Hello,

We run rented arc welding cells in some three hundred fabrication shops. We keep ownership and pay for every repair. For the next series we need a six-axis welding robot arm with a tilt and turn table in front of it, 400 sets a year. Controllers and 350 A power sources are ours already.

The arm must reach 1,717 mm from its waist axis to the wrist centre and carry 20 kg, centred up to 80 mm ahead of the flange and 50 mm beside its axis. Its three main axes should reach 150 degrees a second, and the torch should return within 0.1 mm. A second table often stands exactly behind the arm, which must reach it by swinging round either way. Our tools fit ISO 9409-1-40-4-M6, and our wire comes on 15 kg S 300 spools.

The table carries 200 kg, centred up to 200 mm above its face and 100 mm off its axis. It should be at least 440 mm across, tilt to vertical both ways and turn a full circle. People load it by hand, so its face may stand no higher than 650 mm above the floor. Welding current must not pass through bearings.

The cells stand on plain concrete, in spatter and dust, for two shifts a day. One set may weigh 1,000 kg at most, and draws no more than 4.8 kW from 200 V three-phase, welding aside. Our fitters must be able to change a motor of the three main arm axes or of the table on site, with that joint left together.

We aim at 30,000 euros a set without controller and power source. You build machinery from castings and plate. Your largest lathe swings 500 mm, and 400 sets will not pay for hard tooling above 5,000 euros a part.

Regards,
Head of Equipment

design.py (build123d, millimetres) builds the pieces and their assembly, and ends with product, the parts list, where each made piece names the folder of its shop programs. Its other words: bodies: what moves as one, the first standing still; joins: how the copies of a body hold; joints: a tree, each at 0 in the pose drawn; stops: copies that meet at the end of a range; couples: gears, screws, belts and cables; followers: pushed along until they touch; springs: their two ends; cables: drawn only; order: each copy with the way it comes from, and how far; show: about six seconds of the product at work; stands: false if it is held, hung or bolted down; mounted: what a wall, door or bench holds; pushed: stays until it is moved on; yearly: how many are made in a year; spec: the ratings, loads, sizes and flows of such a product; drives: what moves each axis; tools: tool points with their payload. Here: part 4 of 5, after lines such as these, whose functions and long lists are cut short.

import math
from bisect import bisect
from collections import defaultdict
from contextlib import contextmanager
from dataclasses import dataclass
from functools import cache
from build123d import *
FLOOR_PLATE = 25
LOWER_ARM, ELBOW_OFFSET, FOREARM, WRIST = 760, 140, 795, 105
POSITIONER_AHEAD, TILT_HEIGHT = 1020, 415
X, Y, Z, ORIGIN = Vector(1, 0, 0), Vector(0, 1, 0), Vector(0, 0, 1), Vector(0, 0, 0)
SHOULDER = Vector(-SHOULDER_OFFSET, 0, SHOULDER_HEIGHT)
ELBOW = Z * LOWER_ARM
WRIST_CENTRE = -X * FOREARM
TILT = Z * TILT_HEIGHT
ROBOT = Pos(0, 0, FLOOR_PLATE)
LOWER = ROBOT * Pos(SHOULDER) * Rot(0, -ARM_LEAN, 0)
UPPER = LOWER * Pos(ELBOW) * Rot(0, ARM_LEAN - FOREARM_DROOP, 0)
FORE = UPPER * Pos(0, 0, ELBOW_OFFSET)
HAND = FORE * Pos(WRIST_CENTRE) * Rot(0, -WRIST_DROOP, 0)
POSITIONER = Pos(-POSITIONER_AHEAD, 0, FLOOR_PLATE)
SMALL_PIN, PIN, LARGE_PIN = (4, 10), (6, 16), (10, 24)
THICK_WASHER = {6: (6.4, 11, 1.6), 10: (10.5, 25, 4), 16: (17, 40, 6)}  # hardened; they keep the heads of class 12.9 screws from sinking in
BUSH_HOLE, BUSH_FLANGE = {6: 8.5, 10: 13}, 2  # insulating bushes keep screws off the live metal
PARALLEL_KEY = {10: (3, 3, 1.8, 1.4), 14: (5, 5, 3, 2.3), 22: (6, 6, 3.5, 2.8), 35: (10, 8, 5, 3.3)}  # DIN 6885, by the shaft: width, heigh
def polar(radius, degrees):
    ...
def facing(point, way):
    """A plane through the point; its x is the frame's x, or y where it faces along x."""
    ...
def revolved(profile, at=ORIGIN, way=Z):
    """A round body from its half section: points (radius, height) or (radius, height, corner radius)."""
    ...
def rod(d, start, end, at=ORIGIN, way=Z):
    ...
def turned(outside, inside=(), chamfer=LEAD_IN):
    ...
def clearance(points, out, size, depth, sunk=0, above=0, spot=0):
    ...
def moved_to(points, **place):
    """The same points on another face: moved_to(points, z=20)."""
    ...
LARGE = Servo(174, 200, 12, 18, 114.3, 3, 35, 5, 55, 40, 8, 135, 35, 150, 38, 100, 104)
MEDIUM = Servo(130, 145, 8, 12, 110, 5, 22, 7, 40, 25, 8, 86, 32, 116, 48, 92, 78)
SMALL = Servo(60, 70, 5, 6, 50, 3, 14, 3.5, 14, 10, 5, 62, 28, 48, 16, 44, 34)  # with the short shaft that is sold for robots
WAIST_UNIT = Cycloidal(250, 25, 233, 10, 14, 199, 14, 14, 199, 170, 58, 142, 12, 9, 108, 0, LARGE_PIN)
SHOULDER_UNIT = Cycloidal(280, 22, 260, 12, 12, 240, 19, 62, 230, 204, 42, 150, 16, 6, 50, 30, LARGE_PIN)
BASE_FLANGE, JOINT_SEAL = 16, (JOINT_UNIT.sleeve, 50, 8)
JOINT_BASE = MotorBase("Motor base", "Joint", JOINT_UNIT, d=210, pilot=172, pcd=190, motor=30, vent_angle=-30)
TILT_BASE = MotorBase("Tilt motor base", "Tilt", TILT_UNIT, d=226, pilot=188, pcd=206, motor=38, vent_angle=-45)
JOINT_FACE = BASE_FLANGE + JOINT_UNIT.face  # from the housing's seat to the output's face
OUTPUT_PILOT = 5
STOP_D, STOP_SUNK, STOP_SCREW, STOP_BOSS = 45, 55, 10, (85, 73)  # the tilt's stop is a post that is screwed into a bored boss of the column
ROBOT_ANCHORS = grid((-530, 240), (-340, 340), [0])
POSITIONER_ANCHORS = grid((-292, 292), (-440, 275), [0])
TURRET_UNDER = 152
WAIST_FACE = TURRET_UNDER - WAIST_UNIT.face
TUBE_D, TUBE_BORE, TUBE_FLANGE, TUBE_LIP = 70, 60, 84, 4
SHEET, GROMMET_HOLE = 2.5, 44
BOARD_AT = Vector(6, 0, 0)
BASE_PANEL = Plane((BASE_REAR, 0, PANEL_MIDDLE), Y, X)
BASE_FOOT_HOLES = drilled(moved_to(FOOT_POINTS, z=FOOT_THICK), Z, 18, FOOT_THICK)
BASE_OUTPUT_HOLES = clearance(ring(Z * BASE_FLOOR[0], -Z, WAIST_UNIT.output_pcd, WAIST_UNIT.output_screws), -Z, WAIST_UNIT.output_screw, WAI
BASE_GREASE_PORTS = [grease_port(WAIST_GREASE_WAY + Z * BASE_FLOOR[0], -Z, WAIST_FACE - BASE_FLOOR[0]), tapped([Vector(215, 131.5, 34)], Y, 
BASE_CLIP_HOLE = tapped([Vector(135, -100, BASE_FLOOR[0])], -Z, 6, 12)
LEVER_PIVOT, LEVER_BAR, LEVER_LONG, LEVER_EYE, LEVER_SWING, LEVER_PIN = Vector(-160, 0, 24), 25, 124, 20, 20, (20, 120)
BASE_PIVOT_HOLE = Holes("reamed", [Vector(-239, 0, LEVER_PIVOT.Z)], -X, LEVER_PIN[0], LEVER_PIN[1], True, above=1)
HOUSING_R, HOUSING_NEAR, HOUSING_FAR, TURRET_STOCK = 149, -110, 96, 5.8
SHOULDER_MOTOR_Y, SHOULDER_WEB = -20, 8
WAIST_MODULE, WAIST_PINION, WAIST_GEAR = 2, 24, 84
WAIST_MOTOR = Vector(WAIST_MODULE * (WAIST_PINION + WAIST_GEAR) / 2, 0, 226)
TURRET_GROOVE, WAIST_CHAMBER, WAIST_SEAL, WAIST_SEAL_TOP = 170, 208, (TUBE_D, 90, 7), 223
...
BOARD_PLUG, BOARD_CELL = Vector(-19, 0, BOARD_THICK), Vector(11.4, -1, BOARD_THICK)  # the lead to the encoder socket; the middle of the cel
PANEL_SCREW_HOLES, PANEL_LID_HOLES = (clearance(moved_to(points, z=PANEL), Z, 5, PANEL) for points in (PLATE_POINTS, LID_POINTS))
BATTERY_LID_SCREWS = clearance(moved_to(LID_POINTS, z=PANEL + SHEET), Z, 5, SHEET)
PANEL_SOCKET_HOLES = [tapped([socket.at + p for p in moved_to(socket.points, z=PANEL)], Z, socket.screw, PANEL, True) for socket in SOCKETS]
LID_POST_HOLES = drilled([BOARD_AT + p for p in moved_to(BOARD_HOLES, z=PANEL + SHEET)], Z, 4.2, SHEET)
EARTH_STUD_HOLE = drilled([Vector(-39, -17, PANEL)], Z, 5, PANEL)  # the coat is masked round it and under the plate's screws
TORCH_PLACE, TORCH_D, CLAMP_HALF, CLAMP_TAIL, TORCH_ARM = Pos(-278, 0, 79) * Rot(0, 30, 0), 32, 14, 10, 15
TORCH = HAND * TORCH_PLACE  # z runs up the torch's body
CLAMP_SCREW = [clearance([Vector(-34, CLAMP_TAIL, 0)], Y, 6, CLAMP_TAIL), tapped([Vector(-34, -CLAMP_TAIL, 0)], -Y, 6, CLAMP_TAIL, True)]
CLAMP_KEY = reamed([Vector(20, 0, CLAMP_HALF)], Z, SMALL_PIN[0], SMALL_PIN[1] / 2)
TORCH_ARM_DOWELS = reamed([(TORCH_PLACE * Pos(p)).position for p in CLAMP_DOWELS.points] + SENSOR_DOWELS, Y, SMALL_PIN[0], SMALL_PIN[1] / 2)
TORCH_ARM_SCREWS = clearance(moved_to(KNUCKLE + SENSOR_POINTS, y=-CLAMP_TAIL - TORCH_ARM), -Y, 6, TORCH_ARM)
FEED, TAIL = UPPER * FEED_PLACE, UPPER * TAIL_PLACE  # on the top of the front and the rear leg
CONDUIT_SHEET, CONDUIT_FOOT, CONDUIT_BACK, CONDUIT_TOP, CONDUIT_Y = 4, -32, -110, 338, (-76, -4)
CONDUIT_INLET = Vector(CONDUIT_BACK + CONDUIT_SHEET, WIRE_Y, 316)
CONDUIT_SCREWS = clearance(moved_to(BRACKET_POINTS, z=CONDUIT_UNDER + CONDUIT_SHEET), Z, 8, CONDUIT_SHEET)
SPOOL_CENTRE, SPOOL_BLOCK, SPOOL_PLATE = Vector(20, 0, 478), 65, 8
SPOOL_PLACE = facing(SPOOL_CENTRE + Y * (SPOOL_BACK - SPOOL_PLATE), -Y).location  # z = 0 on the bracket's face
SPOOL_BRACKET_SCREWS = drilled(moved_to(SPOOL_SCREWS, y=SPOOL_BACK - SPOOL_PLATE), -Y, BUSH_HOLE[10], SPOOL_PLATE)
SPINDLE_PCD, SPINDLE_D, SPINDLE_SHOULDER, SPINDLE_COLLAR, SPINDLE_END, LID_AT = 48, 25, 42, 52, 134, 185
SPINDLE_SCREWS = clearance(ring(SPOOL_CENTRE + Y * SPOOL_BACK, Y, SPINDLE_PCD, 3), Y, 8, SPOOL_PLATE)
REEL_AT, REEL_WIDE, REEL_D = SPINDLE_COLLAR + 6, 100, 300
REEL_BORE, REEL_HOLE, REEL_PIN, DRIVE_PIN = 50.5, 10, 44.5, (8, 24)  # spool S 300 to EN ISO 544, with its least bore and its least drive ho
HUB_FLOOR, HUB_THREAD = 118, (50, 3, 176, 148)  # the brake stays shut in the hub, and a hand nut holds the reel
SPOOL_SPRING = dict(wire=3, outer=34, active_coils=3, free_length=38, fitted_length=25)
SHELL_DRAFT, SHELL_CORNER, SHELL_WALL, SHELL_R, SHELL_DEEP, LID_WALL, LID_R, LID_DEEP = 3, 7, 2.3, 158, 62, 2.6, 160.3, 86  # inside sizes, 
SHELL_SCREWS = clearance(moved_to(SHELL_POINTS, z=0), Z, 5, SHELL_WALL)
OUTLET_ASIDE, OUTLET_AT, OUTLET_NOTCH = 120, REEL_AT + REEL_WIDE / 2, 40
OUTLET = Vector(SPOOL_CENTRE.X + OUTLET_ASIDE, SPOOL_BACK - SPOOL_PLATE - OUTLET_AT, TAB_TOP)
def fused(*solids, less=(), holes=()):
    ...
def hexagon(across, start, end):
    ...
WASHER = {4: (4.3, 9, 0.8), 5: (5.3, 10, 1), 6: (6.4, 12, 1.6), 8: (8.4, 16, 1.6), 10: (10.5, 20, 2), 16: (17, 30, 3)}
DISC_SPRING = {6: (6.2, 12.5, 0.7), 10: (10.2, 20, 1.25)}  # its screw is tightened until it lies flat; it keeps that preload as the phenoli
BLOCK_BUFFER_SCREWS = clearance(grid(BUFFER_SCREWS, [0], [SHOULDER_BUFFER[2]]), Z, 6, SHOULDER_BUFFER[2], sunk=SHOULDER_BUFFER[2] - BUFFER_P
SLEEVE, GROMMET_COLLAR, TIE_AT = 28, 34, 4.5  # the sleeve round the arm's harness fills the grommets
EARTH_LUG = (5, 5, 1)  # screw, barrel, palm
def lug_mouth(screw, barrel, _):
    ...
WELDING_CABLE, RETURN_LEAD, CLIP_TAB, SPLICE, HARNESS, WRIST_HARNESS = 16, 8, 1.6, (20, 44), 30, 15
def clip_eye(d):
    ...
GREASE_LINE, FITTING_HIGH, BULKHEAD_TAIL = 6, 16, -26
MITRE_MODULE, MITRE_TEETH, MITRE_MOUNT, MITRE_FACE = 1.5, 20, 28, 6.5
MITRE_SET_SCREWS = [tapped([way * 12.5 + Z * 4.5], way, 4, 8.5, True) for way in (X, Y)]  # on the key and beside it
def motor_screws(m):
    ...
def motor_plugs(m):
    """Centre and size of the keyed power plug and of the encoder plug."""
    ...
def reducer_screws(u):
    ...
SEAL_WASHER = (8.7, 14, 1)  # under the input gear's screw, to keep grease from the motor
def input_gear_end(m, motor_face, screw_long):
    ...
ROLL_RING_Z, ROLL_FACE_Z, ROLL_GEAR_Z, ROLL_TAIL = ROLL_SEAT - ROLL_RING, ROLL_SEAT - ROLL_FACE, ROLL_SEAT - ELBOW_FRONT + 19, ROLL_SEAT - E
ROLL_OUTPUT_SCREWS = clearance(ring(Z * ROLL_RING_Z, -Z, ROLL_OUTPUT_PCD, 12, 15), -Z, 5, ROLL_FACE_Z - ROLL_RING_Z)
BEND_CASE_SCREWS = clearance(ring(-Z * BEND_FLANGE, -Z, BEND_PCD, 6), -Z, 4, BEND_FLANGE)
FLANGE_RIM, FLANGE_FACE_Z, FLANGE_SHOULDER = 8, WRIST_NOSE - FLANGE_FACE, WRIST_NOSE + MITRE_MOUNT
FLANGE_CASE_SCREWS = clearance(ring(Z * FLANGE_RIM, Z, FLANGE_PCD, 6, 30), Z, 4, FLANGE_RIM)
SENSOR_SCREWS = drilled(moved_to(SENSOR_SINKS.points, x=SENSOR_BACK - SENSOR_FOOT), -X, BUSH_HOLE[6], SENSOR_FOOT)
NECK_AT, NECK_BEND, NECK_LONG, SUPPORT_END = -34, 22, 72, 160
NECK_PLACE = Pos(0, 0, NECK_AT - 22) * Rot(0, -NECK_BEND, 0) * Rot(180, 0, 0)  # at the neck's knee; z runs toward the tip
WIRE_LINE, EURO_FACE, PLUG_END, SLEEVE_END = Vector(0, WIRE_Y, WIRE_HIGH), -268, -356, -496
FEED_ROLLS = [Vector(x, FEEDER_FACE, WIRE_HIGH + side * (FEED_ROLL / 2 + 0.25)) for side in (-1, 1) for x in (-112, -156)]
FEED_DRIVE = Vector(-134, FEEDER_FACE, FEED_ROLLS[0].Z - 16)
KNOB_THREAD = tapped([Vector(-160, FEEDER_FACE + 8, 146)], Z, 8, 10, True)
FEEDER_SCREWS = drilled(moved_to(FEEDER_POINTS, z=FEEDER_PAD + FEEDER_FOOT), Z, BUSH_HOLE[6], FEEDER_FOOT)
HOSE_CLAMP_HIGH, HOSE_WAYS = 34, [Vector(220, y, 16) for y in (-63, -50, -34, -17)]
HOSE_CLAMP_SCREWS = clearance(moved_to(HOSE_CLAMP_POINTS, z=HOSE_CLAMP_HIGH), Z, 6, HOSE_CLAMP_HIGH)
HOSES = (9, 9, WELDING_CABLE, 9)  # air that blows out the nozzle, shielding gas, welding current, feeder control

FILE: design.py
OUTLET_MOUTH, OUTLET_TAIL = 40, -40


def wire_outlet():
    """It stands on z = 0. Its trumpet bends the wire by no less than a radius of 130, from which the wire springs back."""
    trumpet = revolved([(0, OUTLET_MOUTH), (12, OUTLET_MOUTH), (2, OUTLET_MOUTH - 25, 130), (2, OUTLET_TAIL), (0, OUTLET_TAIL)])
    return fused(turned([(14, OUTLET_TAIL, -28), (16, -28, 0), (28, 0, OUTLET_MOUTH)]), less=[trumpet])


AIR_HOSE, NIPPLE_TAIL = 8, -26


def hose_nipple():
    return fused(rod(6.5, NIPPLE_TAIL, 0), rod(10, -10, 0), hexagon(14, 0, 7), turned([(12, 7, 22)], chamfer=1), less=[rod(5, NIPPLE_TAIL, 22)])


def hose_bush():
    return turned([(HOSE_BUSH + 0.6, -6, 0), (18, 0, 4), (12, 4, 16)], [(AIR_HOSE, -6, 16)])


def cable_plug(d, long):
    return turned([(0.6 * d, 0, 0.3 * long), (d, 0.3 * long, 0.8 * long), (0.5 * d, 0.8 * long, long)], chamfer=0.06 * d)


# ================================================================ assembly: places, bodies, joins and order
# Liquid gasket closes the screwed faces round each grease chamber and under the covers of the arm; it is no piece here
# The harness is threaded before its grommets are tied, its clips are screwed down and the covers go on; cables have no step in the order
PLACES, BODIES, JOINS, ORDER = defaultdict(list), defaultdict(list), [], []
STEPS = [ORDER]
FLIP = Rot(180, 0, 0)


def point(frame, local=ORIGIN):
    return (frame * Pos(local)).position


def heading(frame, way):
    return point(frame, way) - point(frame)


def at(frame, origin, way, turn=0):
    return frame * facing(origin, way).location * Rot(0, 0, turn)


def copy(name, body, place):
    PLACES[name].append(place)
    BODIES[body].append(f"{name}-{len(PLACES[name])}")
    return BODIES[body][-1]


def put(copies, frame=None, way=Z, travel=0, **how):
    STEPS[-1].append({"put": copies, **({"from": heading(frame, way), "travel": travel} if travel else {}), **how})


def fit(name, body, place, way=Z, travel=0):
    """One copy in a step of its own; it comes from way, in its own frame."""
    put([copy(name, body, place)], place, way, travel)
    return BODIES[body][-1]


@contextmanager
def aside(name):
    STEPS.append([])
    yield
    ORDER.append({"group": name, "steps": STEPS.pop()})


THREAD_LOCK = {"Button screw": ("M4x10", "M5x12", "M10x40"),
               "Screw": ("M3x8", "M4x8", "M4x12", "M4x16", "M5x12", "M6x12", "M6x18", "M6x20", "M6x30", "M8x20", "M8x22", "M8x35", "M8x80", "M10x25", "M12x40")}


def screw_name(kind, size, length):
    """Set screws, and screws that turn with a gear, clamp thin metal or plastic, or end in grease, come coated with thread lock."""
    thread = f"M{size}x{length}"
    return f"{kind} {thread}" + ", thread lock" * (kind == "Set screw" or thread in THREAD_LOCK[kind])


def screws(holes, length, body, frame, kind="Screw", washer=False, bush=False, hardened=False, sprung=False, size=0, lift=0, past=0):
    """A screw in each hole; an insulating bush has a washer on it. past is the height of what stands beside the holes."""
    places, size = [at(frame, p + holes.out * (lift - holes.sunk), holes.out) for p in holes.points], size or holes.screw
    travel = length + holes.sunk + holes.above + past + 5
    under = [(f"Hardened washer M{size}", THICK_WASHER[size][2])] if hardened else [(f"Washer M{size}", WASHER[size][2])] if washer or bush else []
    over = [(f"Disc spring M{size}", DISC_SPRING[size][2])] if sprung else []
    for name, thick in [(f"Insulating bush M{size}", BUSH_FLANGE)] * bush + under + over:
        put([copy(name, body, place) for place in places], frame, holes.out, travel + 8)
        places = [place * Pos(0, 0, thick) for place in places]
    names = [copy(screw_name(kind, size, length), body, place) for place in places]
    put(names, frame, holes.out, travel)
    return names


def set_screw_in(hole, length, tip, body, frame):
    (mouth,) = hole.points
    fit(screw_name("Set screw", 4, length), body, at(frame, hole.out * (tip + length) + Z * mouth.Z, hole.out), Z, 25)


def end_screw(kind, size, length, body, place):
    """With its washer, which lies on a hub at this place."""
    fit(f"End washer M{size}", body, place, Z, 15)
    fit(screw_name(kind, size, length), body, place * Pos(0, 0, END_WASHER[size][2]), Z, length + 15)


def motor(size, body, rotor, place, travel=0):
    name = {LARGE.side: "Large motor", MEDIUM.side: "Medium motor", SMALL.side: "Small motor"}[size.side]
    parts = [copy(f"{name} {part}", rotor if part == "rotor" else body, place) for part in ("stator", "rotor", "brake", "encoder")]
    MOTORS[rotor] = parts[:2], body, place, size
    put(parts, place, -Z, travel)


def reducer(name, axis, case, output, drive, way=Z, travel=0):
    """case, output and drive are each (body, place)."""
    REDUCERS[axis] = [copy(f"{name} reducer {part}", *where) for part, where in (("case", case), ("output", output), ("input", drive))]
    put(REDUCERS[axis], case[1], way, travel)


def bearing(name, place, inner, outer, housing, way=Z, travel=30):
    rings = [copy(f"{name} inner ring", inner, place), copy(f"{name} outer ring", outer, place)]
    if housing:
        JOINS.append([rings[1], housing, "press"])
    put(rings, place, way, travel)
    return rings[0]


def pressed(name, body, place, into, way=Z, travel=30):
    JOINS.append([fit(name, body, place, way, travel), into, "press"])


def grease(name, port, body, frame, far_end=False):
    """A chamber is filled through its nipple until grease comes from the open vent on its other side."""
    (p,) = port.points
    fit(name, body, at(frame, p - port.out * port.depth, -port.out) if far_end else at(frame, p, port.out), Z, 20)


def vent(port, body, frame):
    (p,) = port.points
    fit("Vent plug", body, at(frame, p - port.out * 0.5, port.out), Z, 20)


def clocking_pin(axis, body, place, face, spot, pin):
    """Pressed into the reducer's output, with its lands across the radius."""
    pressed("Diamond pin {}x{}".format(*pin), body, place * Pos(spot + Z * (face - pin[1] / 2)), REDUCERS[axis][1], Z, 20)


def wrist_pin(body, face, spot, link):
    """Pressed into the bare link, since the wave generator behind a wrist reducer's output leaves no way for an anvil; face looks toward the link."""
    pressed("Diamond pin {}x{}".format(*SMALL_PIN), body, face * Pos(spot + Z * SMALL_PIN[1] / 2) * FLIP, link, Z, 20)


def input_screw(rotor, unit, drive, travel):
    end = unit * Pos(0, 0, input_gear_end(*drive))
    fit("Seal washer", rotor, end, Z, travel)
    fit(screw_name("Screw", 8, drive[2]), rotor, end * Pos(0, 0, SEAL_WASHER[2]), Z, travel)


def tied_grommet(name, body, place, into):
    collar = fit(name, body, place, Z, 30)
    tie = copy("Cable tie", body, place * Pos(0, 0, TIE_AT))
    put([tie], in_place="tied")
    JOINS.extend([[collar, into, "press"], [tie, collar, "tie"]])


def dowel_pair(size, places, body, into):
    """A round pin and a diamond pin, whose lands lie across the line between the two."""
    first, second = places
    line = point(second.inverse() * first)
    pressed(f"Dowel {size}", body, first, into)
    pressed(f"Diamond pin {size}", body, second * Rot(0, 0, math.degrees(math.atan2(line.Y, line.X))), into)


MOTORS, REDUCERS = {}, {}
ANCHOR_TOP, ANCHOR_NUT = 25, 14.8  # the anchors are bonded 125 deep into the concrete, and are drawn only down to the floor


def anchored_plate(name, frame, anchors):
    plate = fit(name, "floor", frame, Z, 60 * bool(ORDER))
    for part, rise in (("Anchor", ANCHOR_TOP), ("Washer M16", 0), ("Nut M16", WASHER[16][2])):
        put([copy(part, "floor", frame * Pos(p + Z * rise)) for p in anchors], frame, Z, 80)
    return plate


def connector_panel(name, frame):
    with aside(name):
        plate = fit("Connector plate", "floor", frame)
        (stud,) = EARTH_STUD_HOLE.points
        pressed("Earth stud", "floor", frame * Pos(stud) * FLIP, plate, -Z, 15)
        lug = frame * Pos(stud - Z * PANEL) * FLIP * Rot(0, 0, -90)
        for part, rise in (("Earth lug", 0), ("Lock washer", EARTH_LUG[2]), ("Nut M5", EARTH_LUG[2] + LOCK_WASHER)):
            fit(part, "floor", lug * Pos(0, 0, rise), Z, 20)
        for part, socket, holes in zip(("Power socket", "Panel socket"), SOCKETS, PANEL_SOCKET_HOLES):
            fit(part, "floor", frame * Pos(socket.at + Z * PANEL), Z, 30)
            screws(holes, 8, "floor", frame, washer=part == "Power socket", lift=SOCKET_FLANGE)
    put(["@" + name], frame, Z, 60)
    screws(PANEL_SCREW_HOLES, 12, "floor", frame, "Button screw")
    board = frame * Pos(BOARD_AT + Z * (PANEL + SHEET - BOARD_POST)) * FLIP
    with aside(f"{name} lid"):
        lid = fit("Battery lid", "floor", frame)
        posts = [copy("Standoff", "floor", frame * Pos(p) * FLIP) for p in LID_POST_HOLES.points]
        JOINS.extend([post, lid, "press"] for post in posts)
        put(posts, frame, Z, 15)
        fit("Battery board", "floor", board, Z, 20)
        screws(clearance(BOARD_HOLES, Z, 3, BOARD_THICK), 6, "floor", board, "Button screw")
    put([f"@{name} lid"], frame, Z, 60)
    screws(BATTERY_LID_SCREWS, 16, "floor", frame, "Button screw")
    return frame, board, lug


def joint_drive(base, axis, body, moves, seat_place, output_place, vent_turn=0, motor_turn=-90):
    """The drive of the elbow, the tilt and the turn. The reducer goes in on its base; the motor comes and goes from behind, with the joint left together."""
    place, output, size = seat_place * Rot(0, 0, vent_turn), output_place * Pos(0, 0, BASE_FLANGE), base.unit
    rotor, unit, servo = f"{axis} rotor", place * Pos(0, 0, BASE_FLANGE), seat_place * Pos(0, 0, -base.motor) * Rot(0, 0, motor_turn)
    with aside(f"{axis} reducer"):
        reducer(base.reducer, axis, (body, unit), (moves, output), (rotor, unit * Rot(0, 0, motor_turn - vent_turn)))
        fit(f"{base.reducer} O-ring", body, unit * Pos(0, 0, GROOVE_AT), -Z, 50)
        clocking_pin(axis, moves, output, size.face, size.pin_spot, size.pin)
    with aside(f"{axis} drive"):
        carrier = fit(base.name, body, place)
        pressed("Joint seal", body, place * Pos(0, 0, base.seal[1]), carrier, Z, 55)
        vent(base.vent, body, place)
        put([f"@{axis} reducer"], place, Z, 60)
        screws(reducer_screws(size), 35, body, unit)
    put([f"@{axis} drive"], place, Z, 140)
    screws(base.holes[0], 20, body, place)
    motor(MEDIUM, body, rotor, servo, 190)
    screws(motor_screws(MEDIUM), 25, body, servo)
    input_screw(rotor, unit, base.input, 70)


def tilt_stop():
    place = at(POSITIONER, TILT_STOP, -Y)
    with aside("tilt stop"):
        post = fit("Stop post", "floor", place)
        pressed("Buffer", "floor", place * Pos(0, 0, STOP_SHOULDER), post)
    put(["@tilt stop"], place, Z, STOP_SUNK + 10)
    screws(STOP_POST_HOLE, 90, "floor", place)


SHOULDER_INPUT = (LARGE, SHOULDER_MOTOR_Y - HOUSING_FAR, 80)
LOCK_WASHER = 0.6
LEVER = ROBOT * Pos(LEVER_PIVOT) * Rot(-LEVER_SWING, 0, 0)
BASE_CLIP = ROBOT * Plane(BASE_CLIP_HOLE.points[0], -X, -Z).location
GREASE_ENDS = [at(ROBOT, port.points[0], port.out) for port in BASE_GREASE_PORTS]


def build_waist():
    anchored_plate("Robot plate", ROBOT, ROBOT_ANCHORS)
    half_tooth, unit = 180 / WAIST_GEAR, at(ROBOT, Z * TURRET_UNDER, -Z)
    gear, servo = at(ROBOT, Z * WAIST_GEAR_Z, Z, half_tooth), at(ROBOT, WAIST_MOTOR, -Z, 180)
    with aside("waist reducer"):
        reducer("Waist", "waist", ("turret", unit), ("floor", unit), ("waist gear", unit * Rot(0, 0, -half_tooth)))
        fit("Waist O-ring", "turret", unit * Pos(0, 0, GROOVE_AT), -Z, 50)
        wheel = fit("Waist gear", "waist gear", gear, Z, 20)
        screws(WAIST_WHEEL_SCREWS, 20, "waist gear", gear)
        JOINS.append([bearing("Waist bearing", ROBOT * Pos(0, 0, WAIST_BEARING_Z), "waist gear", "turret", None), wheel, "press"])
        clocking_pin("waist", "floor", unit, WAIST_UNIT.face, WAIST_UNIT.pin_spot, WAIST_UNIT.pin)
    with aside("base"):
        base = fit("Base", "floor", ROBOT)
        fit("Stop lever", "stop lever", LEVER, -Z, 150)
        pressed("Dowel 20x120", "floor", at(ROBOT, BASE_PIVOT_HOLE.points[0], X), base, -Z, 130)
        for name, place in zip(("Grease fitting", "Grease bulkhead"), GREASE_ENDS):
            fit(name, "floor", place, Z, 30)
        fit("Harness clip", "floor", BASE_CLIP, Z, 70)
        screws(BASE_CLIP_HOLE, 12, "floor", ROBOT, lift=CLIP_TAB)
        fit("Cable tube", "floor", ROBOT * Pos(0, 0, WAIST_FACE - TUBE_LIP), Z, 80)
        fit("Tube O-ring", "floor", ROBOT * Pos(0, 0, WAIST_FACE - TUBE_LIP + TUBE_RING), Z, 150)
    with aside("foot"):
        turret = fit("Turret", "turret", ROBOT)
        pressed("Waist seal", "turret", at(ROBOT, Z * WAIST_SEAL_TOP, -Z), turret, Z, 80)
        fit("Waist dog", "turret", at(ROBOT, WAIST_DOG, -Z), Z, 30)
        screws(TURRET_DOG_SEAT[1], 45, "turret", ROBOT, lift=WAIST_DOG_STEPS[1][0][2])
        put(["@waist reducer"], ROBOT, -Z, 70)
        screws(reducer_screws(WAIST_UNIT), 40, "turret", unit)
        put(["@base"], ROBOT, -Z, 150)
        screws(BASE_OUTPUT_HOLES, 45, "floor", ROBOT)
    put(["@foot"], ROBOT, Z, 100)
    screws(BASE_FOOT_HOLES, 45, "floor", ROBOT, washer=True, size=16)
    vent(WAIST_VENT, "turret", ROBOT)
    (foot,) = TURRET_CLAMP_HOLE.points
    put([copy("Harness clamp", "turret", ROBOT * Pos(foot) * Rot(0, 0, math.degrees(math.atan2(-foot.Y, -foot.X))))], path=[Z * 20, X * 90, Z * 450])
    screws(TURRET_CLAMP_HOLE, 12, "turret", ROBOT, lift=2)
    tied_grommet("Cable bush", "turret", at(ROBOT, HARNESS_WINDOW, Y), turret)
    with aside("waist motor"):
        motor(MEDIUM, "turret", "waist rotor", servo)
        fit("Waist pinion", "waist rotor", servo, Z, 45)
        end_screw("Screw", MEDIUM.end_screw, 20, "waist rotor", servo * Pos(0, 0, WAIST_DRIVER.end))
    put(["@waist motor"], ROBOT, Z, 180)
    screws(motor_screws(MEDIUM), 22, "turret", servo)


def build_shoulder():
    unit, output, servo = at(ROBOT, SHOULDER + Y * HOUSING_FAR, Y), at(LOWER, Y * HOUSING_FAR, Y), at(ROBOT, SHOULDER + Y * SHOULDER_MOTOR_Y, Y)
    pressed("Shoulder seal", "turret", at(ROBOT, SHOULDER + Y * (SHOULDER_WEB - SHOULDER_SEAL[2]), Y), "Turret-1", Z, 110)
    with aside("shoulder reducer"):
        reducer("Shoulder", "shoulder", ("turret", unit), ("lower arm", output), ("shoulder rotor", unit))
        fit("Shoulder O-ring", "turret", unit * Pos(0, 0, GROOVE_AT), -Z, 120)
        clocking_pin("shoulder", "lower arm", output, SHOULDER_UNIT.face, SHOULDER_UNIT.pin_spot, SHOULDER_UNIT.pin)
    put(["@shoulder reducer"], ROBOT, Y, 150)
    screws(reducer_screws(SHOULDER_UNIT), 40, "turret", unit)
    motor(LARGE, "turret", "shoulder rotor", servo, 160)
    screws(motor_screws(LARGE), 40, "turret", servo)
    input_screw("shoulder rotor", unit, SHOULDER_INPUT, 125)
    vent(SHOULDER_VENT, "turret", ROBOT)
    for stop in SHOULDER_STOPS:
        place = ROBOT * Plane(stop.spot(0, 0), stop.spot(1, 0) - stop.spot(0, 0), -stop.ahead).location
        fit("Shoulder buffer", "turret", place, heading(place.inverse(), Y), 60)
        screws(BLOCK_BUFFER_SCREWS, 18, "turret", place)
    arm = fit("Lower arm", "lower arm", LOWER, Y, 80)
    screws(ARM_SHOULDER_HOLES, 55, "lower arm", LOWER, hardened=True)
    for p in ARM_PLUG_HOLES.points:
        pressed("Core plug", "lower arm", at(LOWER, p, -Y), arm)


def build_elbow():
    with aside("elbow"):
        housing = fit("Elbow housing", "elbow housing", UPPER)
        joint_drive(JOINT_BASE, "elbow", "elbow housing", "lower arm", UPPER * ELBOW_PLACE, LOWER * Pos(ELBOW) * ELBOW_PLACE, ELBOW_VENT_TURN, ELBOW_MOTOR_TURN)
        for stop in ELBOW_STOPS:
            fit("Elbow buffer", "elbow housing", at(UPPER, stop.spot(0, 0), -stop.ahead), Z, 25)
        tied_grommet("Cable bush", "elbow housing", at(UPPER, ELBOW_GROMMET, Y), housing)
        pressed("User socket", "elbow housing", at(UPPER, USER_SOCKET, -Y), housing)
    put(["@elbow"], UPPER, -Y, 60)
    screws(ARM_ELBOW_HOLES, 40, "lower arm", LOWER, hardened=True)
    for port in ARM_GREASE_PORTS:
        grease("Grease nipple", port, "lower arm", LOWER)
    cover = fit("Arm cover", "lower arm", LOWER, Y, 30)
    screws(ARM_COVER_SCREWS, 12, "lower arm", LOWER, "Button screw")
    for p in ARM_GROMMETS:
        tied_grommet("Arm grommet", "lower arm", at(LOWER, p, Y), cover)


def driven_pulley(body, place, travel):
    fit("Driven pulley", body, place, -Z, travel)
    end_screw("Button screw", MITRE_SHAFT_THREAD.d, 10, body, place * Pos(0, 0, PULLEY_RECESS) * FLIP)


def mitre(body, place):
    fit("Mitre gear", body, place, Z, 25)
    _, high, sunk, _ = PARALLEL_KEY[WRIST_SHAFT]
    for hole, tip in zip(MITRE_SET_SCREWS, (high - sunk, -0.01)):
        set_screw_in(hole, 6, WRIST_SHAFT / 2 + tip, body, place)

def build_wrist():
    """In the forearm, which lies on the bench."""
    bend, trunnion = at(FORE, WRIST_CENTRE + Y * FORE_HALF, -Y), at(HAND, Y * WRIST_NEAR, -Y)
    unit, flange = at(HAND, X * WRIST_NOSE, -X), at(HAND, X * FLANGE_FACE, -X)
    drive = unit * Rot(0, 0, 180 / MITRE_TEETH)
    with aside("wrist body"):
        wrist_pin("wrist", at(HAND, Y * BEND_FACE, -Y), BEND_PIN, fit("Wrist body", "wrist", HAND))
        grease("Grease nipple", WRIST_GREASE_PORTS[0], "wrist", HAND)
        vent(WRIST_GREASE_PORTS[1], "wrist", HAND)
    put(["@wrist body"], FORE, -X, 130)
    reducer("Bend", "bend", ("forearm", bend), ("wrist", at(HAND, Y * FORE_HALF, -Y)), ("bend input", bend), -Z, 40)
    screws(BEND_CASE_SCREWS, 12, "forearm", bend)
    screws(WRIST_OUTPUT_HOLES, 18, "wrist", HAND, hardened=True)
    driven_pulley("bend input", bend * Pos(0, 0, -PULLEY_AT - PULLEY_LONG), 20)
    bearing("Wrist bearing", trunnion, "wrist", "forearm", "Forearm-1")
    with aside("trunnion"):
        housing = fit("Wrist trunnion", "wrist", trunnion)
        (_, inner, _), _, (_, outer, _) = WRIST_TRUNNION[1]
        pressed("Mitre seal", "wrist", trunnion * Pos(0, 0, outer - 1) * FLIP, housing, -Z, 20)
        # No press force passes through balls: the outer bearing goes onto the bare shaft by its inner ring, and into the trunnion by its outer one;
        # the inner bearing follows under a sleeve that bears on both rings, with the shaft's end and the trunnion on the anvil
        with aside("mitre shaft"):
            shaft = fit("Mitre shaft", "mitre shaft", trunnion)
            JOINS.append([bearing("Mitre bearing", trunnion * Pos(0, 0, outer), "mitre shaft", "wrist", housing, -Z, 50), shaft, "press"])
        put(["@mitre shaft"], trunnion, Z, 55)
        JOINS.append([bearing("Mitre bearing", trunnion * Pos(0, 0, inner), "mitre shaft", "wrist", housing, -Z), shaft, "press"])
        fit("Shim", "mitre shaft", trunnion * Pos(0, 0, MITRE_BACK), -Z, 25)
        for long, (start, _) in zip((MITRE_KEY, PULLEY_KEY), MITRE_KEYSEATS):
            fit(f"Key 3x3x{long}", "mitre shaft", trunnion * Pos(0, 0, start), X, 40)
        mitre("mitre shaft", trunnion * Pos(0, 0, MITRE_BACK) * FLIP)
    put(["@trunnion"], trunnion, Z, 55)
    screws(WRIST_TRUNNION_SCREWS, 16, "wrist", trunnion)
    driven_pulley("mitre shaft", trunnion * Pos(0, 0, MITRE_COLLAR + PULLEY_LONG) * FLIP, 20)
    with aside("flange reducer"):
        reducer("Flange", "flange", ("wrist", unit), ("flange", unit), ("flange input", drive))
        mitre("flange input", drive * Pos(0, 0, FLANGE_SHOULDER) * FLIP)
    put(["@flange reducer"], unit, Z, 65)
    screws(FLANGE_CASE_SCREWS, 16, "wrist", unit)
    with aside("tool flange"):
        wrist_pin("flange", flange, FLANGE_PIN, fit("Tool flange", "flange", flange))
    put(["@tool flange"], flange, Z, 20)
    screws(TOOL_FLANGE_SCREWS, 16, "flange", flange)
    for side, axis, belt in ((1, "bend", "Bend belt"), (-1, "flange", "Flange belt")):
        servo, rotor = at(FORE, Vector(WRIST_MOTORS[side], side * FORE_HALF, 0), Y * side), f"{axis} rotor"
        with aside(f"{axis} motor"):
            fit("Wrist motor plate", "forearm", servo)
            motor(SMALL, "forearm", rotor, servo, 30)
            screws(motor_screws(SMALL), 12, "forearm", servo)
            fit("Motor pulley", rotor, servo * Pos(0, 0, PULLEY_AT), Z, 20)
            end_screw("Button screw", SMALL.end_screw, 12, rotor, servo * Pos(0, 0, hub_bore(SMALL)[2]))
        put([f"@{axis} motor"], servo, Z, 120)
        screws(clearance(WRIST_PLATE_SLOTS, Z, 4, WRIST_PLATE), 12, "forearm", servo, washer=True)
        # The belt is a closed loop: it is slipped on with the motor slid forward, and the motor is then drawn back
        put([copy(belt, "forearm", at(FORE, WRIST_CENTRE + Y * side * (FORE_HALF + PULLEY_AT + (PULLEY_LONG - BELT_WIDE) / 2), Y * side))], in_place="wound")


def build_forearm():
    half_tooth, unit = 180 / ROLL_GEAR, at(FORE, X * ROLL_SEAT, -X)
    gear, servo = at(FORE, X * (ROLL_SEAT - ROLL_GEAR_Z), X, half_tooth), at(FORE, ROLL_MOTOR, -X)
    with aside("forearm"):
        fit("Forearm", "forearm", FORE)
        build_wrist()
        with aside("roll reducer"):
            reducer("Roll", "roll", ("elbow housing", unit), ("forearm", unit), ("roll gear", unit * Rot(0, 0, -half_tooth)))
            clocking_pin("roll", "forearm", unit, ROLL_FACE_Z, X * ROLL_PIN, PIN)
            pressed("Roll tube", "forearm", unit * Pos(0, 0, ROLL_FACE_Z + 3), REDUCERS["roll"][1])
            pressed("Roll bush", "forearm", at(FORE, X * ROLL_TUBE_END, -X), "Roll tube-1")
        put(["@roll reducer"], unit, -Z, 20)
        screws(ROLL_OUTPUT_SCREWS, 25, "forearm", unit)
        housing = fit("Roll housing", "elbow housing", FORE, X, 115)
        screws(ROLL_REDUCER_HOLES, 16, "elbow housing", FORE)
        grease("Grease nipple", ROLL_GREASE_PORTS[0], "elbow housing", FORE)
        vent(ROLL_GREASE_PORTS[1], "elbow housing", FORE)
        fit("Roll gear", "roll gear", gear, Z, 40)
        screws(ROLL_WHEEL_SCREWS, 16, "roll gear", gear)
        dowel_pair("6x16", [at(FORE, p - X * PIN[1] / 2, X) for p in ROLL_PLATE_PINS], "elbow housing", housing)
        plate = fit("Roll motor plate", "elbow housing", FORE, X, 20)
        screws(ROLL_PLATE_SCREWS, 16, "elbow housing", FORE)
        pressed("Roll seal", "elbow housing", at(FORE, X * (ROLL_MOTOR.X - 0.5), -X), plate, -Z, 20)
        with aside("roll motor"):
            motor(SMALL, "elbow housing", "roll rotor", servo)
            fit("Roll pinion", "roll rotor", servo, Z, 20)
            end_screw("Button screw", SMALL.end_screw, 12, "roll rotor", servo * Pos(0, 0, hub_bore(SMALL)[2]))
        put(["@roll motor"], servo, -Z, 40)
        screws(motor_screws(SMALL), 12, "elbow housing", servo, washer=True)
    dowel_pair("6x16", [at(UPPER, p + X * PIN[1] / 2, -X) for p in ELBOW_FRONT_HOLES[1].points], "elbow housing", "Elbow housing-1")
    put(["@forearm"], FORE, -X, 130)
    screws(ROLL_CORNER_HOLES, 30, "elbow housing", FORE)
    fit("Rear cover", "elbow housing", UPPER, X, 30)
    screws(REAR_COVER_SCREWS, 12, "elbow housing", UPPER, "Button screw")
    fit("Elbow cover", "elbow housing", UPPER, -Y, 50)
    put([copy("Button screw M4x10, white", "elbow housing", at(UPPER, p, -Y)) for p in ELBOW_COVER_SCREWS.points], UPPER, -Y, 20)
    for place in (FORE, FORE * FLIP):
        fit("Forearm cover", "forearm", place, Y, 40)
        screws(COVER_SCREWS, 10, "forearm", place, "Button screw")


def build_torch():
    face, sunk = at(HAND, -X * WRIST, -X), Z * INSULATOR_PIN.depth
    pressed("Dowel 6x12", "flange", face * Pos(X * TOOL_PCD / 2 - sunk), "Tool flange-1")
    insulator = fit("Insulating flange", "flange", face, Z, 20)
    pressed("Dowel 6x12", "flange", face * Pos(INSULATOR_PIN.points[0] - sunk), insulator)
    fit("Collision sensor", "flange", HAND, -X, 20)
    put([copy("Screw cup", "flange", at(HAND, p, -X)) for p in SENSOR_SCREWS.points], HAND, -X, 85)
    screws(SENSOR_SCREWS, 30, "flange", HAND, washer=True, sprung=True, size=6, lift=BUSH_FLANGE)
    with aside("torch"):
        clamp = fit("Torch clamp", "flange", TORCH)
        pressed("Dowel 4x10", "flange", TORCH * Pos(CLAMP_KEY.points[0] - Z * CLAMP_KEY.depth), clamp)
        body = copy("Torch body", "flange", TORCH)
        put([body, copy("Torch support", "flange", TORCH)], TORCH, Z, 60)
        screws(CLAMP_SCREW[0], 20, "flange", TORCH)
        JOINS.append([body, clamp, "clamp"])
        put([copy("Torch neck", "flange", TORCH), copy("Gas nozzle", "flange", TORCH * NECK_PLACE)], TORCH, -Z, 25)
    with aside("torch arm"):
        arm, pins = fit("Torch arm", "flange", HAND), [at(HAND, p - Y * TORCH_ARM_DOWELS.depth, Y) for p in TORCH_ARM_DOWELS.points]
        for pair in (pins[:2], pins[2:]):
            dowel_pair("4x10", pair, "flange", arm)
    put(["@torch arm"], HAND, -Y, 40)
    holes = TORCH_ARM_SCREWS
    screws(clearance(holes.points[2:], holes.out, 6, TORCH_ARM), 25, "flange", HAND)
    put(["@torch"], HAND, Y, 60)
    screws(clearance(holes.points[:2], holes.out, 6, TORCH_ARM), 25, "flange", HAND)


ROLL_BODIES = ("rear roll", "front roll", "rear pressure roll", "front pressure roll")


def build_feeder():
    body = "elbow housing"
    fit("Feeder bracket", body, UPPER, Z, 60)
    fit("Conduit bracket", body, UPPER, Z, 30)
    screws(CONDUIT_SCREWS, 30, body, UPPER)
    fit("Conduit fitting", body, at(UPPER, CONDUIT_INLET, X), Z, 20)
    fit("Thin nut M12", body, at(UPPER, CONDUIT_INLET - X * CONDUIT_SHEET, -X), Z, 15)
    fit("Feeder insulator", body, FEED, Z, 30)
    parts = [copy(name, body, FEED) for name in ("Wire feeder", "Euro socket", "Gas valve", "Pressure arm")]
    parts += [copy("Feed pinion", "feed pinion", at(FEED, FEED_DRIVE, -Y)), *[copy("Feed roll", roll, at(FEED, p, -Y)) for roll, p in zip(ROLL_BODIES, FEED_ROLLS)]]
    put(parts, FEED, -Y, 200)
    screws(FEEDER_SCREWS, 35, body, FEED, bush=True, size=6)
    fit("Pressure knob", body, FEED * Pos(KNOB_THREAD.points[0]), Z, 25)
    put([copy("Torch plug", body, FEED), copy("Plug sleeve", body, FEED)], FEED, -X, 30)
    fit("Hose clamp", body, TAIL, Z, 30)
    screws(HOSE_CLAMP_SCREWS, 40, body, TAIL)


SPOOL, SPRING_WASHER, SPRING_TOP = ROBOT * SPOOL_PLACE, 3, HUB_FLOOR + SPOOL_SPRING["fitted_length"]
SHELL = SPOOL * Pos(0, 0, SPINDLE_SHOULDER + SHELL_WALL)


def build_spool():
    fit("Spool block", "turret", ROBOT, -Y, 40)
    with aside("spool bracket"):
        fit("Spool bracket", "turret", ROBOT)
        fit("Spool spindle", "turret", SPOOL, Z, 20)
        screws(SPINDLE_SCREWS, 20, "turret", ROBOT)
    put(["@spool bracket"], ROBOT, -Y, 60)
    screws(SPOOL_BRACKET_SCREWS, 90, "turret", ROBOT, bush=True, size=10)
    fit("Spool shell", "turret", SHELL, Z, 150)
    screws(SHELL_SCREWS, 10, "turret", SHELL, "Button screw")
    fit("Wire outlet", "turret", ROBOT * Pos(OUTLET), Z, 50)
    fit("Thin nut M16", "turret", at(ROBOT, OUTLET - Z * SPOOL_PLATE, -Z), Z, 40)
    hub = fit("Spool hub", "spool", SPOOL, Z, 140)
    pressed("Dowel 8x24", "spool", SPOOL * Pos(REEL_PIN, 0, SPINDLE_COLLAR + 0.5), hub)
    for name, height in (("Spool spring", HUB_FLOOR), ("Spring washer", SPRING_TOP), ("Lock nut M12", SPRING_TOP + SPRING_WASHER)):
        fit(name, "turret", SPOOL * Pos(0, 0, height), Z, 70)
    fit("Wire reel", "spool", SPOOL, Z, 140)
    fit("Hand nut", "spool", SPOOL * Pos(0, 0, REEL_AT + REEL_WIDE), Z, 40)
    fit("Spool lid", "turret", SPOOL * Pos(0, 0, LID_AT) * FLIP, -Z, 100)
    fit("Thumb screw", "turret", SPOOL * Pos(0, 0, LID_AT + LID_WALL), Z, 20)


TURNTABLE, RETURNS = POSITIONER * Pos(0, 0, TURN_SEAT + JOINT_FACE), {f"brush {k}": POSITIONER * Pos(p) for k, p in enumerate(BRUSHES, 1)}
CLIP, LEAD_CLIP = (POSITIONER * Plane(p, -Z, radial(CLIP_ANGLE)).location for p in CLIP_SCREWS)
RETURN_SPLICE = at(CLIP, clip_eye(SPLICE[0]) - X * SPLICE[1] / 2, X)
HOSE_EXIT, AIR_NIPPLE = at(POSITIONER, HOSE_PORT, radial(HOSE_ANGLE)), at(POSITIONER, AIR_INLET.points[0], -Y)
TILT_DRIVE, TRUNNION = POSITIONER * TILT_PLACE, at(POSITIONER, TILT - Y * CRADLE_END, -Y)


def build_cradle():
    cradle, turn, can = fit("Cradle", "cradle", POSITIONER), POSITIONER * TURN_PLACE, POSITIONER * Pos(0, 0, CRADLE_BOTTOM - CAN_DEEP)
    joint_drive(JOINT_BASE, "turn", "cradle", "table", turn, turn)
    fit("Motor can", "cradle", can, -Z, 100)
    screws(CAN_SCREWS, 12, "cradle", can, "Button screw")
    fit("Idle trunnion", "cradle", TRUNNION, Z, 20)
    screws(IDLE_TRUNNION_SCREWS, 30, "cradle", TRUNNION)
    JOINS.append([bearing("Trunnion bearing", TRUNNION * Pos(0, 0, IDLE_JOURNAL), "cradle", "floor", None, Z, 40), "Idle trunnion-1", "press"])
    hatch = fit("Hatch cover", "cradle", POSITIONER, radial(HATCH_ANGLE), 40)
    for hole in HATCH_SCREWS:
        screws(hole, 12, "cradle", POSITIONER, "Button screw")
    pressed("Hatch plug", "cradle", at(POSITIONER, HATCH_CENTRE, radial(HATCH_ANGLE)), hatch)
    pressed("Hose bush", "cradle", HOSE_EXIT, cradle)
    with aside("return clip"):
        clip = fit("Cable clip", "cradle", CLIP)
        JOINS.append([fit("Return splice", "cradle", RETURN_SPLICE, -Z, 50), clip, "clamp"])
    put(["@return clip"], CLIP, Z, 20)
    fit("Cable clip", "cradle", LEAD_CLIP, Z, 20)
    screws(CRADLE_CLIP_HOLES, 12, "cradle", POSITIONER, lift=CLIP_TAB)
    for place in RETURNS.values():
        pressed("Brush holder", "cradle", place, cradle, Z, 50)


def build_positioner():
    anchored_plate("Positioner plate", POSITIONER, POSITIONER_ANCHORS)
    with aside("cradle"):
        build_cradle()
    with aside("bed"):
        bed = fit("Bed", "floor", POSITIONER)
        for pair in (IDLE_DOWELS, DRIVE_DOWELS):
            dowel_pair("10x24", [POSITIONER * Pos(p - Z * BED_DOWEL_HOLES.depth) for p in pair], "floor", bed)
        fit("Hose nipple", "floor", AIR_NIPPLE, Z, 30)
    with aside("positioner"):
        fit("Drive column", "floor", POSITIONER)
        joint_drive(TILT_BASE, "tilt", "floor", "cradle", TILT_DRIVE, TILT_DRIVE, TILT_VENT_TURN)
        pressed("Access plug", "floor", at(POSITIONER, TILT_VENT.points[0], TILT_VENT.out), "Drive column-1")
        tilt_stop()
        hub = fit("Tilt hub", "cradle", POSITIONER, -Y, 40)
        screws(TILT_HUB_SCREWS, 40, "cradle", POSITIONER)
        grease("Grease nipple", TILT_GREASE_PORT, "cradle", POSITIONER, far_end=True)
        dowel_pair("6x16", [POSITIONER * Pos(p - Z * PIN[1] / 2) for p in TILT_HUB_DOWELS], "cradle", hub)
        put(["@cradle"], POSITIONER, Z, 420)
        screws(CRADLE_DRIVE_END[0], 35, "cradle", POSITIONER)
        fit("Idle column", "floor", POSITIONER, -Y, 60)
        put(["@bed"], POSITIONER, -Z, 40)
        screws(BED_BOLT_HOLES, 40, "floor", POSITIONER)
    put(["@positioner"], POSITIONER, Z, 60)
    screws(BED_FOOT_HOLES, 50, "floor", POSITIONER, washer=True, size=16)
    put([copy("Cover post", "floor", at(POSITIONER, p, Y)) for p in POST_POINTS], POSITIONER, Y, 30)
    with aside("drive cover"):
        cover = fit("Drive cover", "floor", POSITIONER)
        JOINS.append([fit("Drive gasket", "floor", POSITIONER, -Y, 20), cover, "glue"])
    put(["@drive cover"], POSITIONER, Y, 200)
    screws(DRIVE_COVER_SCREWS, 16, "floor", POSITIONER, "Button screw")
    fit("Idle cover", "floor", POSITIONER, -Y, 30)
    screws(IDLE_COVER_SCREWS, 12, "floor", POSITIONER, "Button screw")
    for brush, place in RETURNS.items():
        fit("Brush spring", "cradle", place * Pos(0, 0, BRUSH_FLOOR), Z, 60)
        fit("Return brush", brush, place, Z, 70)
    with aside("table hub"):
        hub = fit("Table hub", "table", TURNTABLE)
        for p in moved_to(TABLE_PINS, z=1.5 - OUTPUT_PILOT):
            pressed("Dowel 16x40", "table", TURNTABLE * Pos(p), hub)
    put(["@table hub"], TURNTABLE, Z, 30)
    screws(TABLE_HUB_SCREWS, 25, "table", TURNTABLE, past=TABLE_PIN[1] / 2)
    grease("Grease nipple", TURN_GREASE_PORT, "table", TURNTABLE)
    fit("Table insulator", "table", TURNTABLE, Z, 30)
    with aside("table"):
        table = fit("Table", "table", TURNTABLE)
        for p in TABLE_PINS:
            pressed("Dowel cup", "table", TURNTABLE * Pos(p), table, -Z)
        fit("Slip ring", "table", TURNTABLE, -Z, 20)
        screws(SLIP_RING_SCREWS, 12, "table", TURNTABLE, "Button screw")
    put(["@table"], TURNTABLE, Z, 40)
    screws(TABLE_SCREWS, 40, "table", TURNTABLE, "Button screw", bush=True, sprung=True, size=10)
    for p in TABLE_SCREWS.points:
        pressed("Table cap", "table", TURNTABLE * Pos(p), table)


build_waist()
BASE_SIDE = connector_panel("base panel", ROBOT * BASE_PANEL.location)
build_shoulder()
build_elbow()
build_forearm()
build_torch()
build_feeder()
build_spool()
build_positioner()
BED_SIDE = connector_panel("bed panel", POSITIONER * BED_PANEL.location)


# ================================================================ cables
def via(body, frame, *points):
    return [(body, point(frame, Vector(p))) for p in points]


def tangents(stations):
    chords = [(b - a) / (b - a).length ** 2 for (_, a), (_, b) in zip(stations, stations[1:])]  # the shorter stretch stays the straighter
    return [(a + b).normalized() for a, b in zip(chords[:1] + chords, chords + chords[-1:])]


def cable(d, stations, finish="black rubber"):
    return {"d": d, "finish": finish, "through": [[body, p, way] for (body, p), way in zip(stations, tangents(stations))]}


def strand(trunk, across, up, side=Y):
    """One cable of a bundle, which keeps its place beside the bundle's middle line."""
    stations = []
    for (body, p), way in zip(trunk, tangents(trunk)):
        side = (side - way * side.dot(way)).normalized()
        stations.append((body, p + side * across + way.cross(side) * up))
    return stations


def into_plug(rotor, plug, way, lead=20, aside=ORIGIN):
    """The last stretch of a motor's power (0) or encoder (1) cable; way points out of the plug, in the motor's frame."""
    _, body, place, size = MOTORS[rotor]
    centre, box = motor_plugs(size)[plug]
    mouth = centre + aside + way * (abs(box.dot(way)) / 2)
    return via(body, place, mouth + way * lead, mouth)


def from_socket(panel, socket, spot):
    pin = SOCKETS[socket].at + Vector(*spot)
    return via("floor", panel, pin + Z * (PANEL - SOCKET_REAR), pin + Z * (PANEL - SOCKET_REAR - 12))


# The harness: under the base, up the cable tube, out of the turret's far side, up the lower arm and along the roll axis.
# It is gripped before and behind each joint, and its two outer loops lie in sleeves. It is of robot cable that is rated for a twist of 360 degrees a metre each way:
# the waist's 180 degrees go into a free turn of 1 m under the base, and the roll's 200 into 0.65 m, from a loop in the elbow to the far end of the roll tube.
CLIP_MIDDLE = clip_eye(HARNESS)
WAIST_LOOP = via("floor", ROBOT, (70, -92, 34), *[(x, y, 22) for x, y in ((15, -140), (-52, -138), (-90, -80), (-94, 0), (-75, 85), (-10, 138), (65, 128), (108, 70))])
RISER = (via("floor", BASE_CLIP, CLIP_MIDDLE - X * 12, CLIP_MIDDLE + X * 14) + WAIST_LOOP + via("floor", ROBOT, (76, 10, 24), (20, 0, 46), (0, 0, 100), (0, 0, 150))
         + via("turret", ROBOT, (0, 0, 214), (0, 0, 242)))
SHOULDER_LOOP = (via("turret", ROBOT, HARNESS_WINDOW - Y * 13, HARNESS_WINDOW + Y * 15, (-56, 220, 280), (-88, 316, 375))
                 + via("lower arm", LOWER, (0, 385, 60), (0, 378, 140), (0, 335, 203), (0, 272, 224), (0, 252, 224)))
ELBOW_LOOP = (via("lower arm", LOWER, (0, 252, 492), (0, 272, 492), (0, 335, 517), (0, 378, 585), (0, 378, 700))
              + via("elbow housing", UPPER, (-40, 310, 110), (-64, 205, 166), (-70, 110, 172), (-70, 80, 172), (-70, 60, 172)))
ARM_RUN = (via("turret", ROBOT, (-14, 14, 269), (-33, 43, 282), (-49, 72, 273)) + SHOULDER_LOOP
           + via("lower arm", LOWER, (0, 222, 234), (0, 202, 272), (0, 198, 358), (0, 202, 444), (0, 222, 482)) + ELBOW_LOOP)
ROLL_LOOP = via("elbow housing", UPPER, (-60, 36, 170), (-28, 22, 164), (38, 20, 156), (61, 18, 146), (70, 16, 124), (61, 15, 102), (38, 14, 93), (-10, 14, 100), (-52, 12, 116), (-88, 3, 136))
ROLL_RUN = ROLL_LOOP + via("forearm", FORE, *[(x, 0, 0) for x in (-118, -175, ROLL_TUBE_END + 22, ROLL_TUBE_END - 5)])
POWER = {"shoulder": 14, "waist": 11, "elbow": 11, "tilt": 11, "turn": 11, "roll": 7, "bend": 7, "flange": 7}
ENCODER = 5

def robot_harness():
    panel, upper = BASE_SIDE[0], lambda *points: via("elbow housing", UPPER, *points)
    arm_seats = {("elbow", 0): (0, 0), ("elbow", 1): polar(8, 100), ("roll", 0): polar(9, 150), ("roll", 1): polar(8, 50),
                 ("bend", 0): polar(9, 205), ("bend", 1): polar(8, 305), ("flange", 0): polar(9, 257), ("flange", 1): polar(8, 355)}
    waist_seats = {("shoulder", 0): polar(8, 150), ("shoulder", 1): polar(12.5, 199), ("waist", 0): polar(9.5, 238), ("waist", 1): polar(6, 68),  # packed close, as clip and clamp squeeze them
                   ("elbow", 0): polar(4.5, 330), ("elbow", 1): polar(10, 23), ("roll", 0): polar(11.5, 54), ("roll", 1): polar(12.5, 1),
                   ("bend", 0): polar(11.5, 89), ("bend", 1): polar(12.5, 315), ("flange", 0): polar(11.5, 287), ("flange", 1): polar(12.5, 338)}
    wrist_seats = {("bend", 0): (0, 3.6), ("bend", 1): (5, 0), ("flange", 0): (0, -3.6), ("flange", 1): (-5, 0)}
    tails = {("shoulder", 0): via("turret", ROBOT, (-2, -30, 296), (-6, -72, 348), (-24, -128, 362), (-76, -166, 338), (-128, -172, 348)) + into_plug("shoulder rotor", 0, Y, 14),
             ("shoulder", 1): via("turret", ROBOT, (10, -22, 290), (14, -58, 355), (18, -118, 440), (4, -160, 520)) + into_plug("shoulder rotor", 1, X),
             ("waist", 0): via("turret", ROBOT, (22, -12, 276), (34, -12, 302), (36, -12, 316)),
             ("waist", 1): via("turret", ROBOT, (8, 4, 274), (30, 12, 298), (36, 12, 316))}
    for plug, side in enumerate((1, -1)):
        tails["elbow", plug] = upper((-60, 22, 180 + 5 * side), (-16, -20, 170 + 6 * side), (54 + 10 * side, -46, 134), (66 + 11 * side, -67, 82 - 2 * side)) + into_plug("elbow rotor", plug, X, 3)
        tails["roll", plug] = upper((-62, 30, 156 - 8 * side), (-48, 0, 142 - 9 * side)) + into_plug("roll rotor", plug, X)
        bends = {"flange": via("forearm", FORE, (-415, 17, -7 * side)) + into_plug("flange rotor", plug, X),
                 "bend": via("forearm", FORE, (-420, 8, 18 * side), (-470, 22, 32 * side), (-505, 20, 32 * side), (-534, 4, 22 * side)) + into_plug("bend rotor", (1 + side) // 2, X, 10)}
        for axis, tail in bends.items():
            across, up = wrist_seats[axis, plug]
            tails[axis, plug] = strand(ROLL_RUN, across, up) + tail
    cables = []
    for (axis, plug), tail in tails.items():
        run = strand(RISER[-2:] + ARM_RUN, *arm_seats[axis, plug])[2:] if (axis, plug) in arm_seats else []
        trunk = strand(RISER, *waist_seats[axis, plug])
        _, y, z = trunk[0][1] - RISER[0][1]
        under_wall = via("floor", ROBOT, *[Vector(p) + Vector(0, y, z) for p in ([(222, 42, 48), (198, -24, 46), (174, -62, 47)] if plug else [(200, -70, 47)])])
        cables.append(cable(ENCODER if plug else POWER[axis], from_socket(panel, plug, (y, z)) + under_wall + trunk + run + tail))
    return cables + [cable(SLEEVE, loop) for loop in (SHOULDER_LOOP, ELBOW_LOOP)]


def grease_line():
    inner, outer = GREASE_ENDS
    run = via("floor", ROBOT, (197, 72, 42), (151, 73, 55), (97, 69, 53), (56, 62, 26), (22, 57, 11), (0, 53, 19))
    return cable(GREASE_LINE, via("floor", outer, Z * BULKHEAD_TAIL, Z * (BULKHEAD_TAIL - 8)) + run + via("floor", inner, Z * (FITTING_HIGH + 6), Z * FITTING_HIGH), "white plastic")


TILT_RUN = via("floor", POSITIONER, (-10, -290, 34), (0, -100, 30), (0, 200, 30), (0, 285, 50), (0, 308, 105), (0, 314, 170), (0, 365, 235), (0, 402, 280))
TURN_RUN = (via("floor", POSITIONER, (0, -352, 84), (0, -355, 140), (0, -372, 260), (0, -376, 360), (0, -352, 406))
            + via("cradle", POSITIONER, (0, -305, 415), (0, -225, 414), (0, -165, 400), (0, -118, 394), (4, -84, 372)))


def positioner_harness():
    panel, cables = BED_SIDE[0], []
    for plug, across in enumerate((-6, 6)):
        for axis, run, spot, way in (("tilt", TILT_RUN, -10, X), ("turn", TURN_RUN, 4, Z)):
            sweep, aside = (via("floor", POSITIONER, (7 * across, -368, 54)), X * 8) if axis == "turn" else ([], ORIGIN)
            stations = from_socket(panel, plug, (0, spot)) + sweep + strand(run, across, 0, X) + into_plug(f"{axis} rotor", plug, way, aside=aside)
            cables.append(cable(ENCODER if plug else POWER[axis], stations))
    return cables


def panel_wires(panel, board, lug):
    """The battery's lead to the encoder socket, with a coil that lets the lid out by 150, and the earth wire from the power socket to its stud."""
    power, encoder = (socket.at + Z * (PANEL - SOCKET_REAR) for socket in SOCKETS)
    slack = via("floor", panel, (-11, 5, -42), (8, 11, -57), (27, 13, -44), (10, 15, -28), (-7, 17, -42), (12, 18, -57), (46, 17, -48))
    battery = via("floor", board, BOARD_PLUG + Z * 7, BOARD_PLUG + Z * 20) + slack + via("floor", panel, encoder + Vector(-15, 11, -16), encoder + Vector(-14, 10, 0))
    mouth = lug_mouth(*EARTH_LUG)
    earth = via("floor", panel, power + X * 21, power + Vector(14, 10, -20), power + Vector(18, 8, -40)) + via("floor", lug, mouth + Vector(4, -6, 40), mouth + Z * 18, mouth)
    return [cable(3, battery, "red plastic"), cable(4, earth, "#b9c234 plastic")]


WORLD = Location()
HOSE_FALL = [("elbow housing", (-118, 0, 1494)), ("elbow housing", (-76, -10, 1400)), ("elbow housing", (-46, -45, 1191)), ("turret", (-38, -88, 1000)), ("turret", (12, -100, 800)),
             ("turret", (135, -100, 600)), ("floor", (262, -75, 400)), ("floor", (338, -45, 203)), ("floor", (378, -45, 84))]
HOSE_SLACK = [(440, -40), (500, 120), (490, 360), (370, 540), (150, 600)]  # on the floor, round the plate and toward the welding source
PLUG_X, PLUG_PITCH, HOSE_PLUG, CURRENT_PLUG = -150, 45, (22, 60), (36, 90)


def floor_plug(name, d, spot, way):
    """A plug that lies on the floor, and the end of the cable that runs into it."""
    place = at(WORLD, Vector(*spot, d / 2), way)
    fit(name, "floor", place, heading(place.inverse(), Z), 60)
    return via("floor", place, -Z * 45, ORIGIN)


def feeder_hoses():
    """Air, gas, welding current and control: from the feeder through the clamp block and down behind the arm."""
    body = "elbow housing"
    starts = [via(body, FEED, (-440, -66, 86), (-390, -88, 62), (-300, -94, 30), (-190, -94, 22), (-60, -94, 24)) + via(body, UPPER, (-70, -90, 254)) + via(body, TAIL, (110, -72, 18)),
              via(body, FEED, (-232, -66, 28), (-220, -94, 32), (-180, -108, 36), (-60, -106, 36)) + via(body, UPPER, (-75, -100, 268)) + via(body, TAIL, (100, -58, 32)),
              via(body, FEED, (-235, -33, 84), (-214, -4, 66), (-170, 12, 46), (-100, 5, 38), (-30, 14, 34)) + via(body, UPPER, (-80, 14, 258)) + via(body, TAIL, (90, -14, 22)),
              via(body, FEED, (-148, 74, 100), (-128, 104, 93), (-70, 96, 62)) + via(body, UPPER, (-80, 36, 262)) + via(body, TAIL, (100, 4, 22))]
    cables = []
    for k, (d, way, start, finish) in enumerate(zip(HOSES, HOSE_WAYS, starts, ("white plastic", "#5f7f5c plastic", "black rubber", "#55585a plastic"))):
        fall = [(link, Vector(p) + Y * way.Y) for link, p in HOSE_FALL]
        slack = strand(via("floor", WORLD, *[(x, y, d / 2) for x, y in HOSE_SLACK]), way.Y + 40, 0)
        name, size = ("Hose plug", "Hose plug", "Current plug", "Control plug")[k], CURRENT_PLUG if d > 12 else HOSE_PLUG
        cables.append(cable(d, start + via(body, TAIL, *[way + X * x for x in (-22, -12, 12, 18)]) + fall + slack + floor_plug(name, size[0], (PLUG_X, 660 - PLUG_PITCH * k), -X), finish))
    return cables


def welding_leads():
    lead = (via("elbow housing", FEED, WIRE_LINE + X * SLEEVE_END) + via("elbow housing", WORLD, (-1072, -52, 1345), (-1137, -70, 1278), (-1171, -95, 1193))
            + via("flange", WORLD, (-1187, -120, 1070), (-1208, -130, 965), (-1247, -120, 905), (-1322, -95, 880), (-1395, -60, 897), (-1443, -35, 953),
                  (-1467, -15, 1031), (-1462, -5, 1100), (-1422, 0, 1134), (-1373, 0, 1113)) + via("flange", TORCH, Z * SUPPORT_END))
    outlet, inlet = ROBOT * Pos(OUTLET), at(UPPER, CONDUIT_INLET, X)
    # The conduit hangs in a loop behind the spool, from which the arm draws as it reaches out
    conduit = (via("turret", outlet, Z * OUTLET_TAIL, Z * (OUTLET_TAIL - 20))
               + via("turret", ROBOT, (178, -286, 196), (268, -228, 166), (352, -176, 220), (352, -168, 350), (236, -176, 520), (96, -184, 680), (12, -186, 850))
               + via("elbow housing", WORLD, (-20, -135, 1180), (-44, -90, 1385), (-140, -56, 1530), (-280, -46, 1570)) + via("elbow housing", inlet, Z * 150, Z * 112))
    wire = via("elbow housing", inlet, -Z * 13) + via("elbow housing", FEED, *[WIRE_LINE + X * x for x in (-20, -32, -190)])
    unwinding = via("turret", SPOOL, (REEL_D / 2 - 11.5, -20, OUTLET_AT)) + via("turret", outlet, (4, 0, OUTLET_MOUTH - 8), (0.6, 0, 10), Z * OUTLET_TAIL)
    trigger = (via("elbow housing", FEED, (-440, -66, 82)) + via("elbow housing", WORLD, (-962, -80, 1335), (-960, -80, 1285), (-925, -80, 1260), (-887, -80, 1286), (-866, -78, 1350))
               + via("elbow housing", FEED, (-252, -55, 28)))
    sensor = via("flange", HAND, (-130, 29, 0), (-140, 52, 8), (-200, 52, 70)) + via("flange", TORCH, (10, 44, 58), (0, 23, 72))
    # The brushes' leads are sleeved in silicone; a clip gathers them and holds them off the earthed cradle
    seats = [clip_eye(SPLICE[0]) + Vector(0, y, z) * RETURN_LEAD / 2 for y, z in ((-1, -1), (-1, 1), (1, 1), (1, -1))]
    returns = [via(brush, place, Z * BRUSH_STEM, Z * (BRUSH_STEM - 4)) + via("cradle", LEAD_CLIP, spot - X * 6, spot + X * 8) + via("cradle", CLIP, spot - X * SPLICE[1] / 2)
               for (brush, place), spot in zip(RETURNS.items(), seats)]
    # The return cable has a bight on the floor, from which the cradle draws as it tilts
    bight = via("floor", POSITIONER, *[(x, y, WELDING_CABLE / 2 - FLOOR_PLATE) for x, y in ((395, -510), (350, -605), (260, -625), (175, -585))])
    ground = (via("cradle", RETURN_SPLICE, Z * SPLICE[1], Z * (SPLICE[1] + 30)) + via("floor", POSITIONER, (240, -130, 170), (372, -250, 50), (386, -400, 2))
              + bight + floor_plug("Current plug", CURRENT_PLUG[0], (50 - POSITIONER_AHEAD, -560), -X))
    return [cable(36, lead), cable(12, conduit, "#3c3a38 plastic"), cable(1.2, unwinding, "copper"), cable(1.2, wire, "copper"), cable(6, trigger), cable(4, sensor),
            cable(WELDING_CABLE, ground), *[cable(RETURN_LEAD, run, "#8a3a26 rubber") for run in returns]]


def air_hose():
    """Air for the fixture's clamps: from the bed, up the idle column and through the trunnion to a self-closing coupling."""
    end = at(WORLD, (-1220, 70, 300), -Z)
    fit("Hose coupling", "cradle", end, Z, 40)
    inlet = via("floor", AIR_NIPPLE, Z * NIPPLE_TAIL, Z * (NIPPLE_TAIL - 22)) + via("floor", POSITIONER, (112, -352, 36), (40, -354, 36))
    rise = [radial(HOSE_ANGLE) * r + Z * z for r, z in ((119, 405), (120, 436), (127, 455), (143, HOSE_PORT.Z))]
    inside = via("cradle", POSITIONER, (-16, -124, 392), (-62, -98, 386), (-104, -48, 380), (-116, 4, 382), *rise)
    loop = via("cradle", WORLD, (-1232, 62, 468), (-1276, 88, 390), (-1254, 78, 312), (-1212, 52, 292), (-1188, 26, 375), (-1200, 22, 440), (-1226, 40, 420))
    return cable(AIR_HOSE, inlet + strand(TURN_RUN, 4, 10, X)[:-2] + inside + via("cradle", HOSE_EXIT, Z * 16) + loop + via("cradle", end, -Z * 40, ORIGIN), "#2f6db5 plastic")
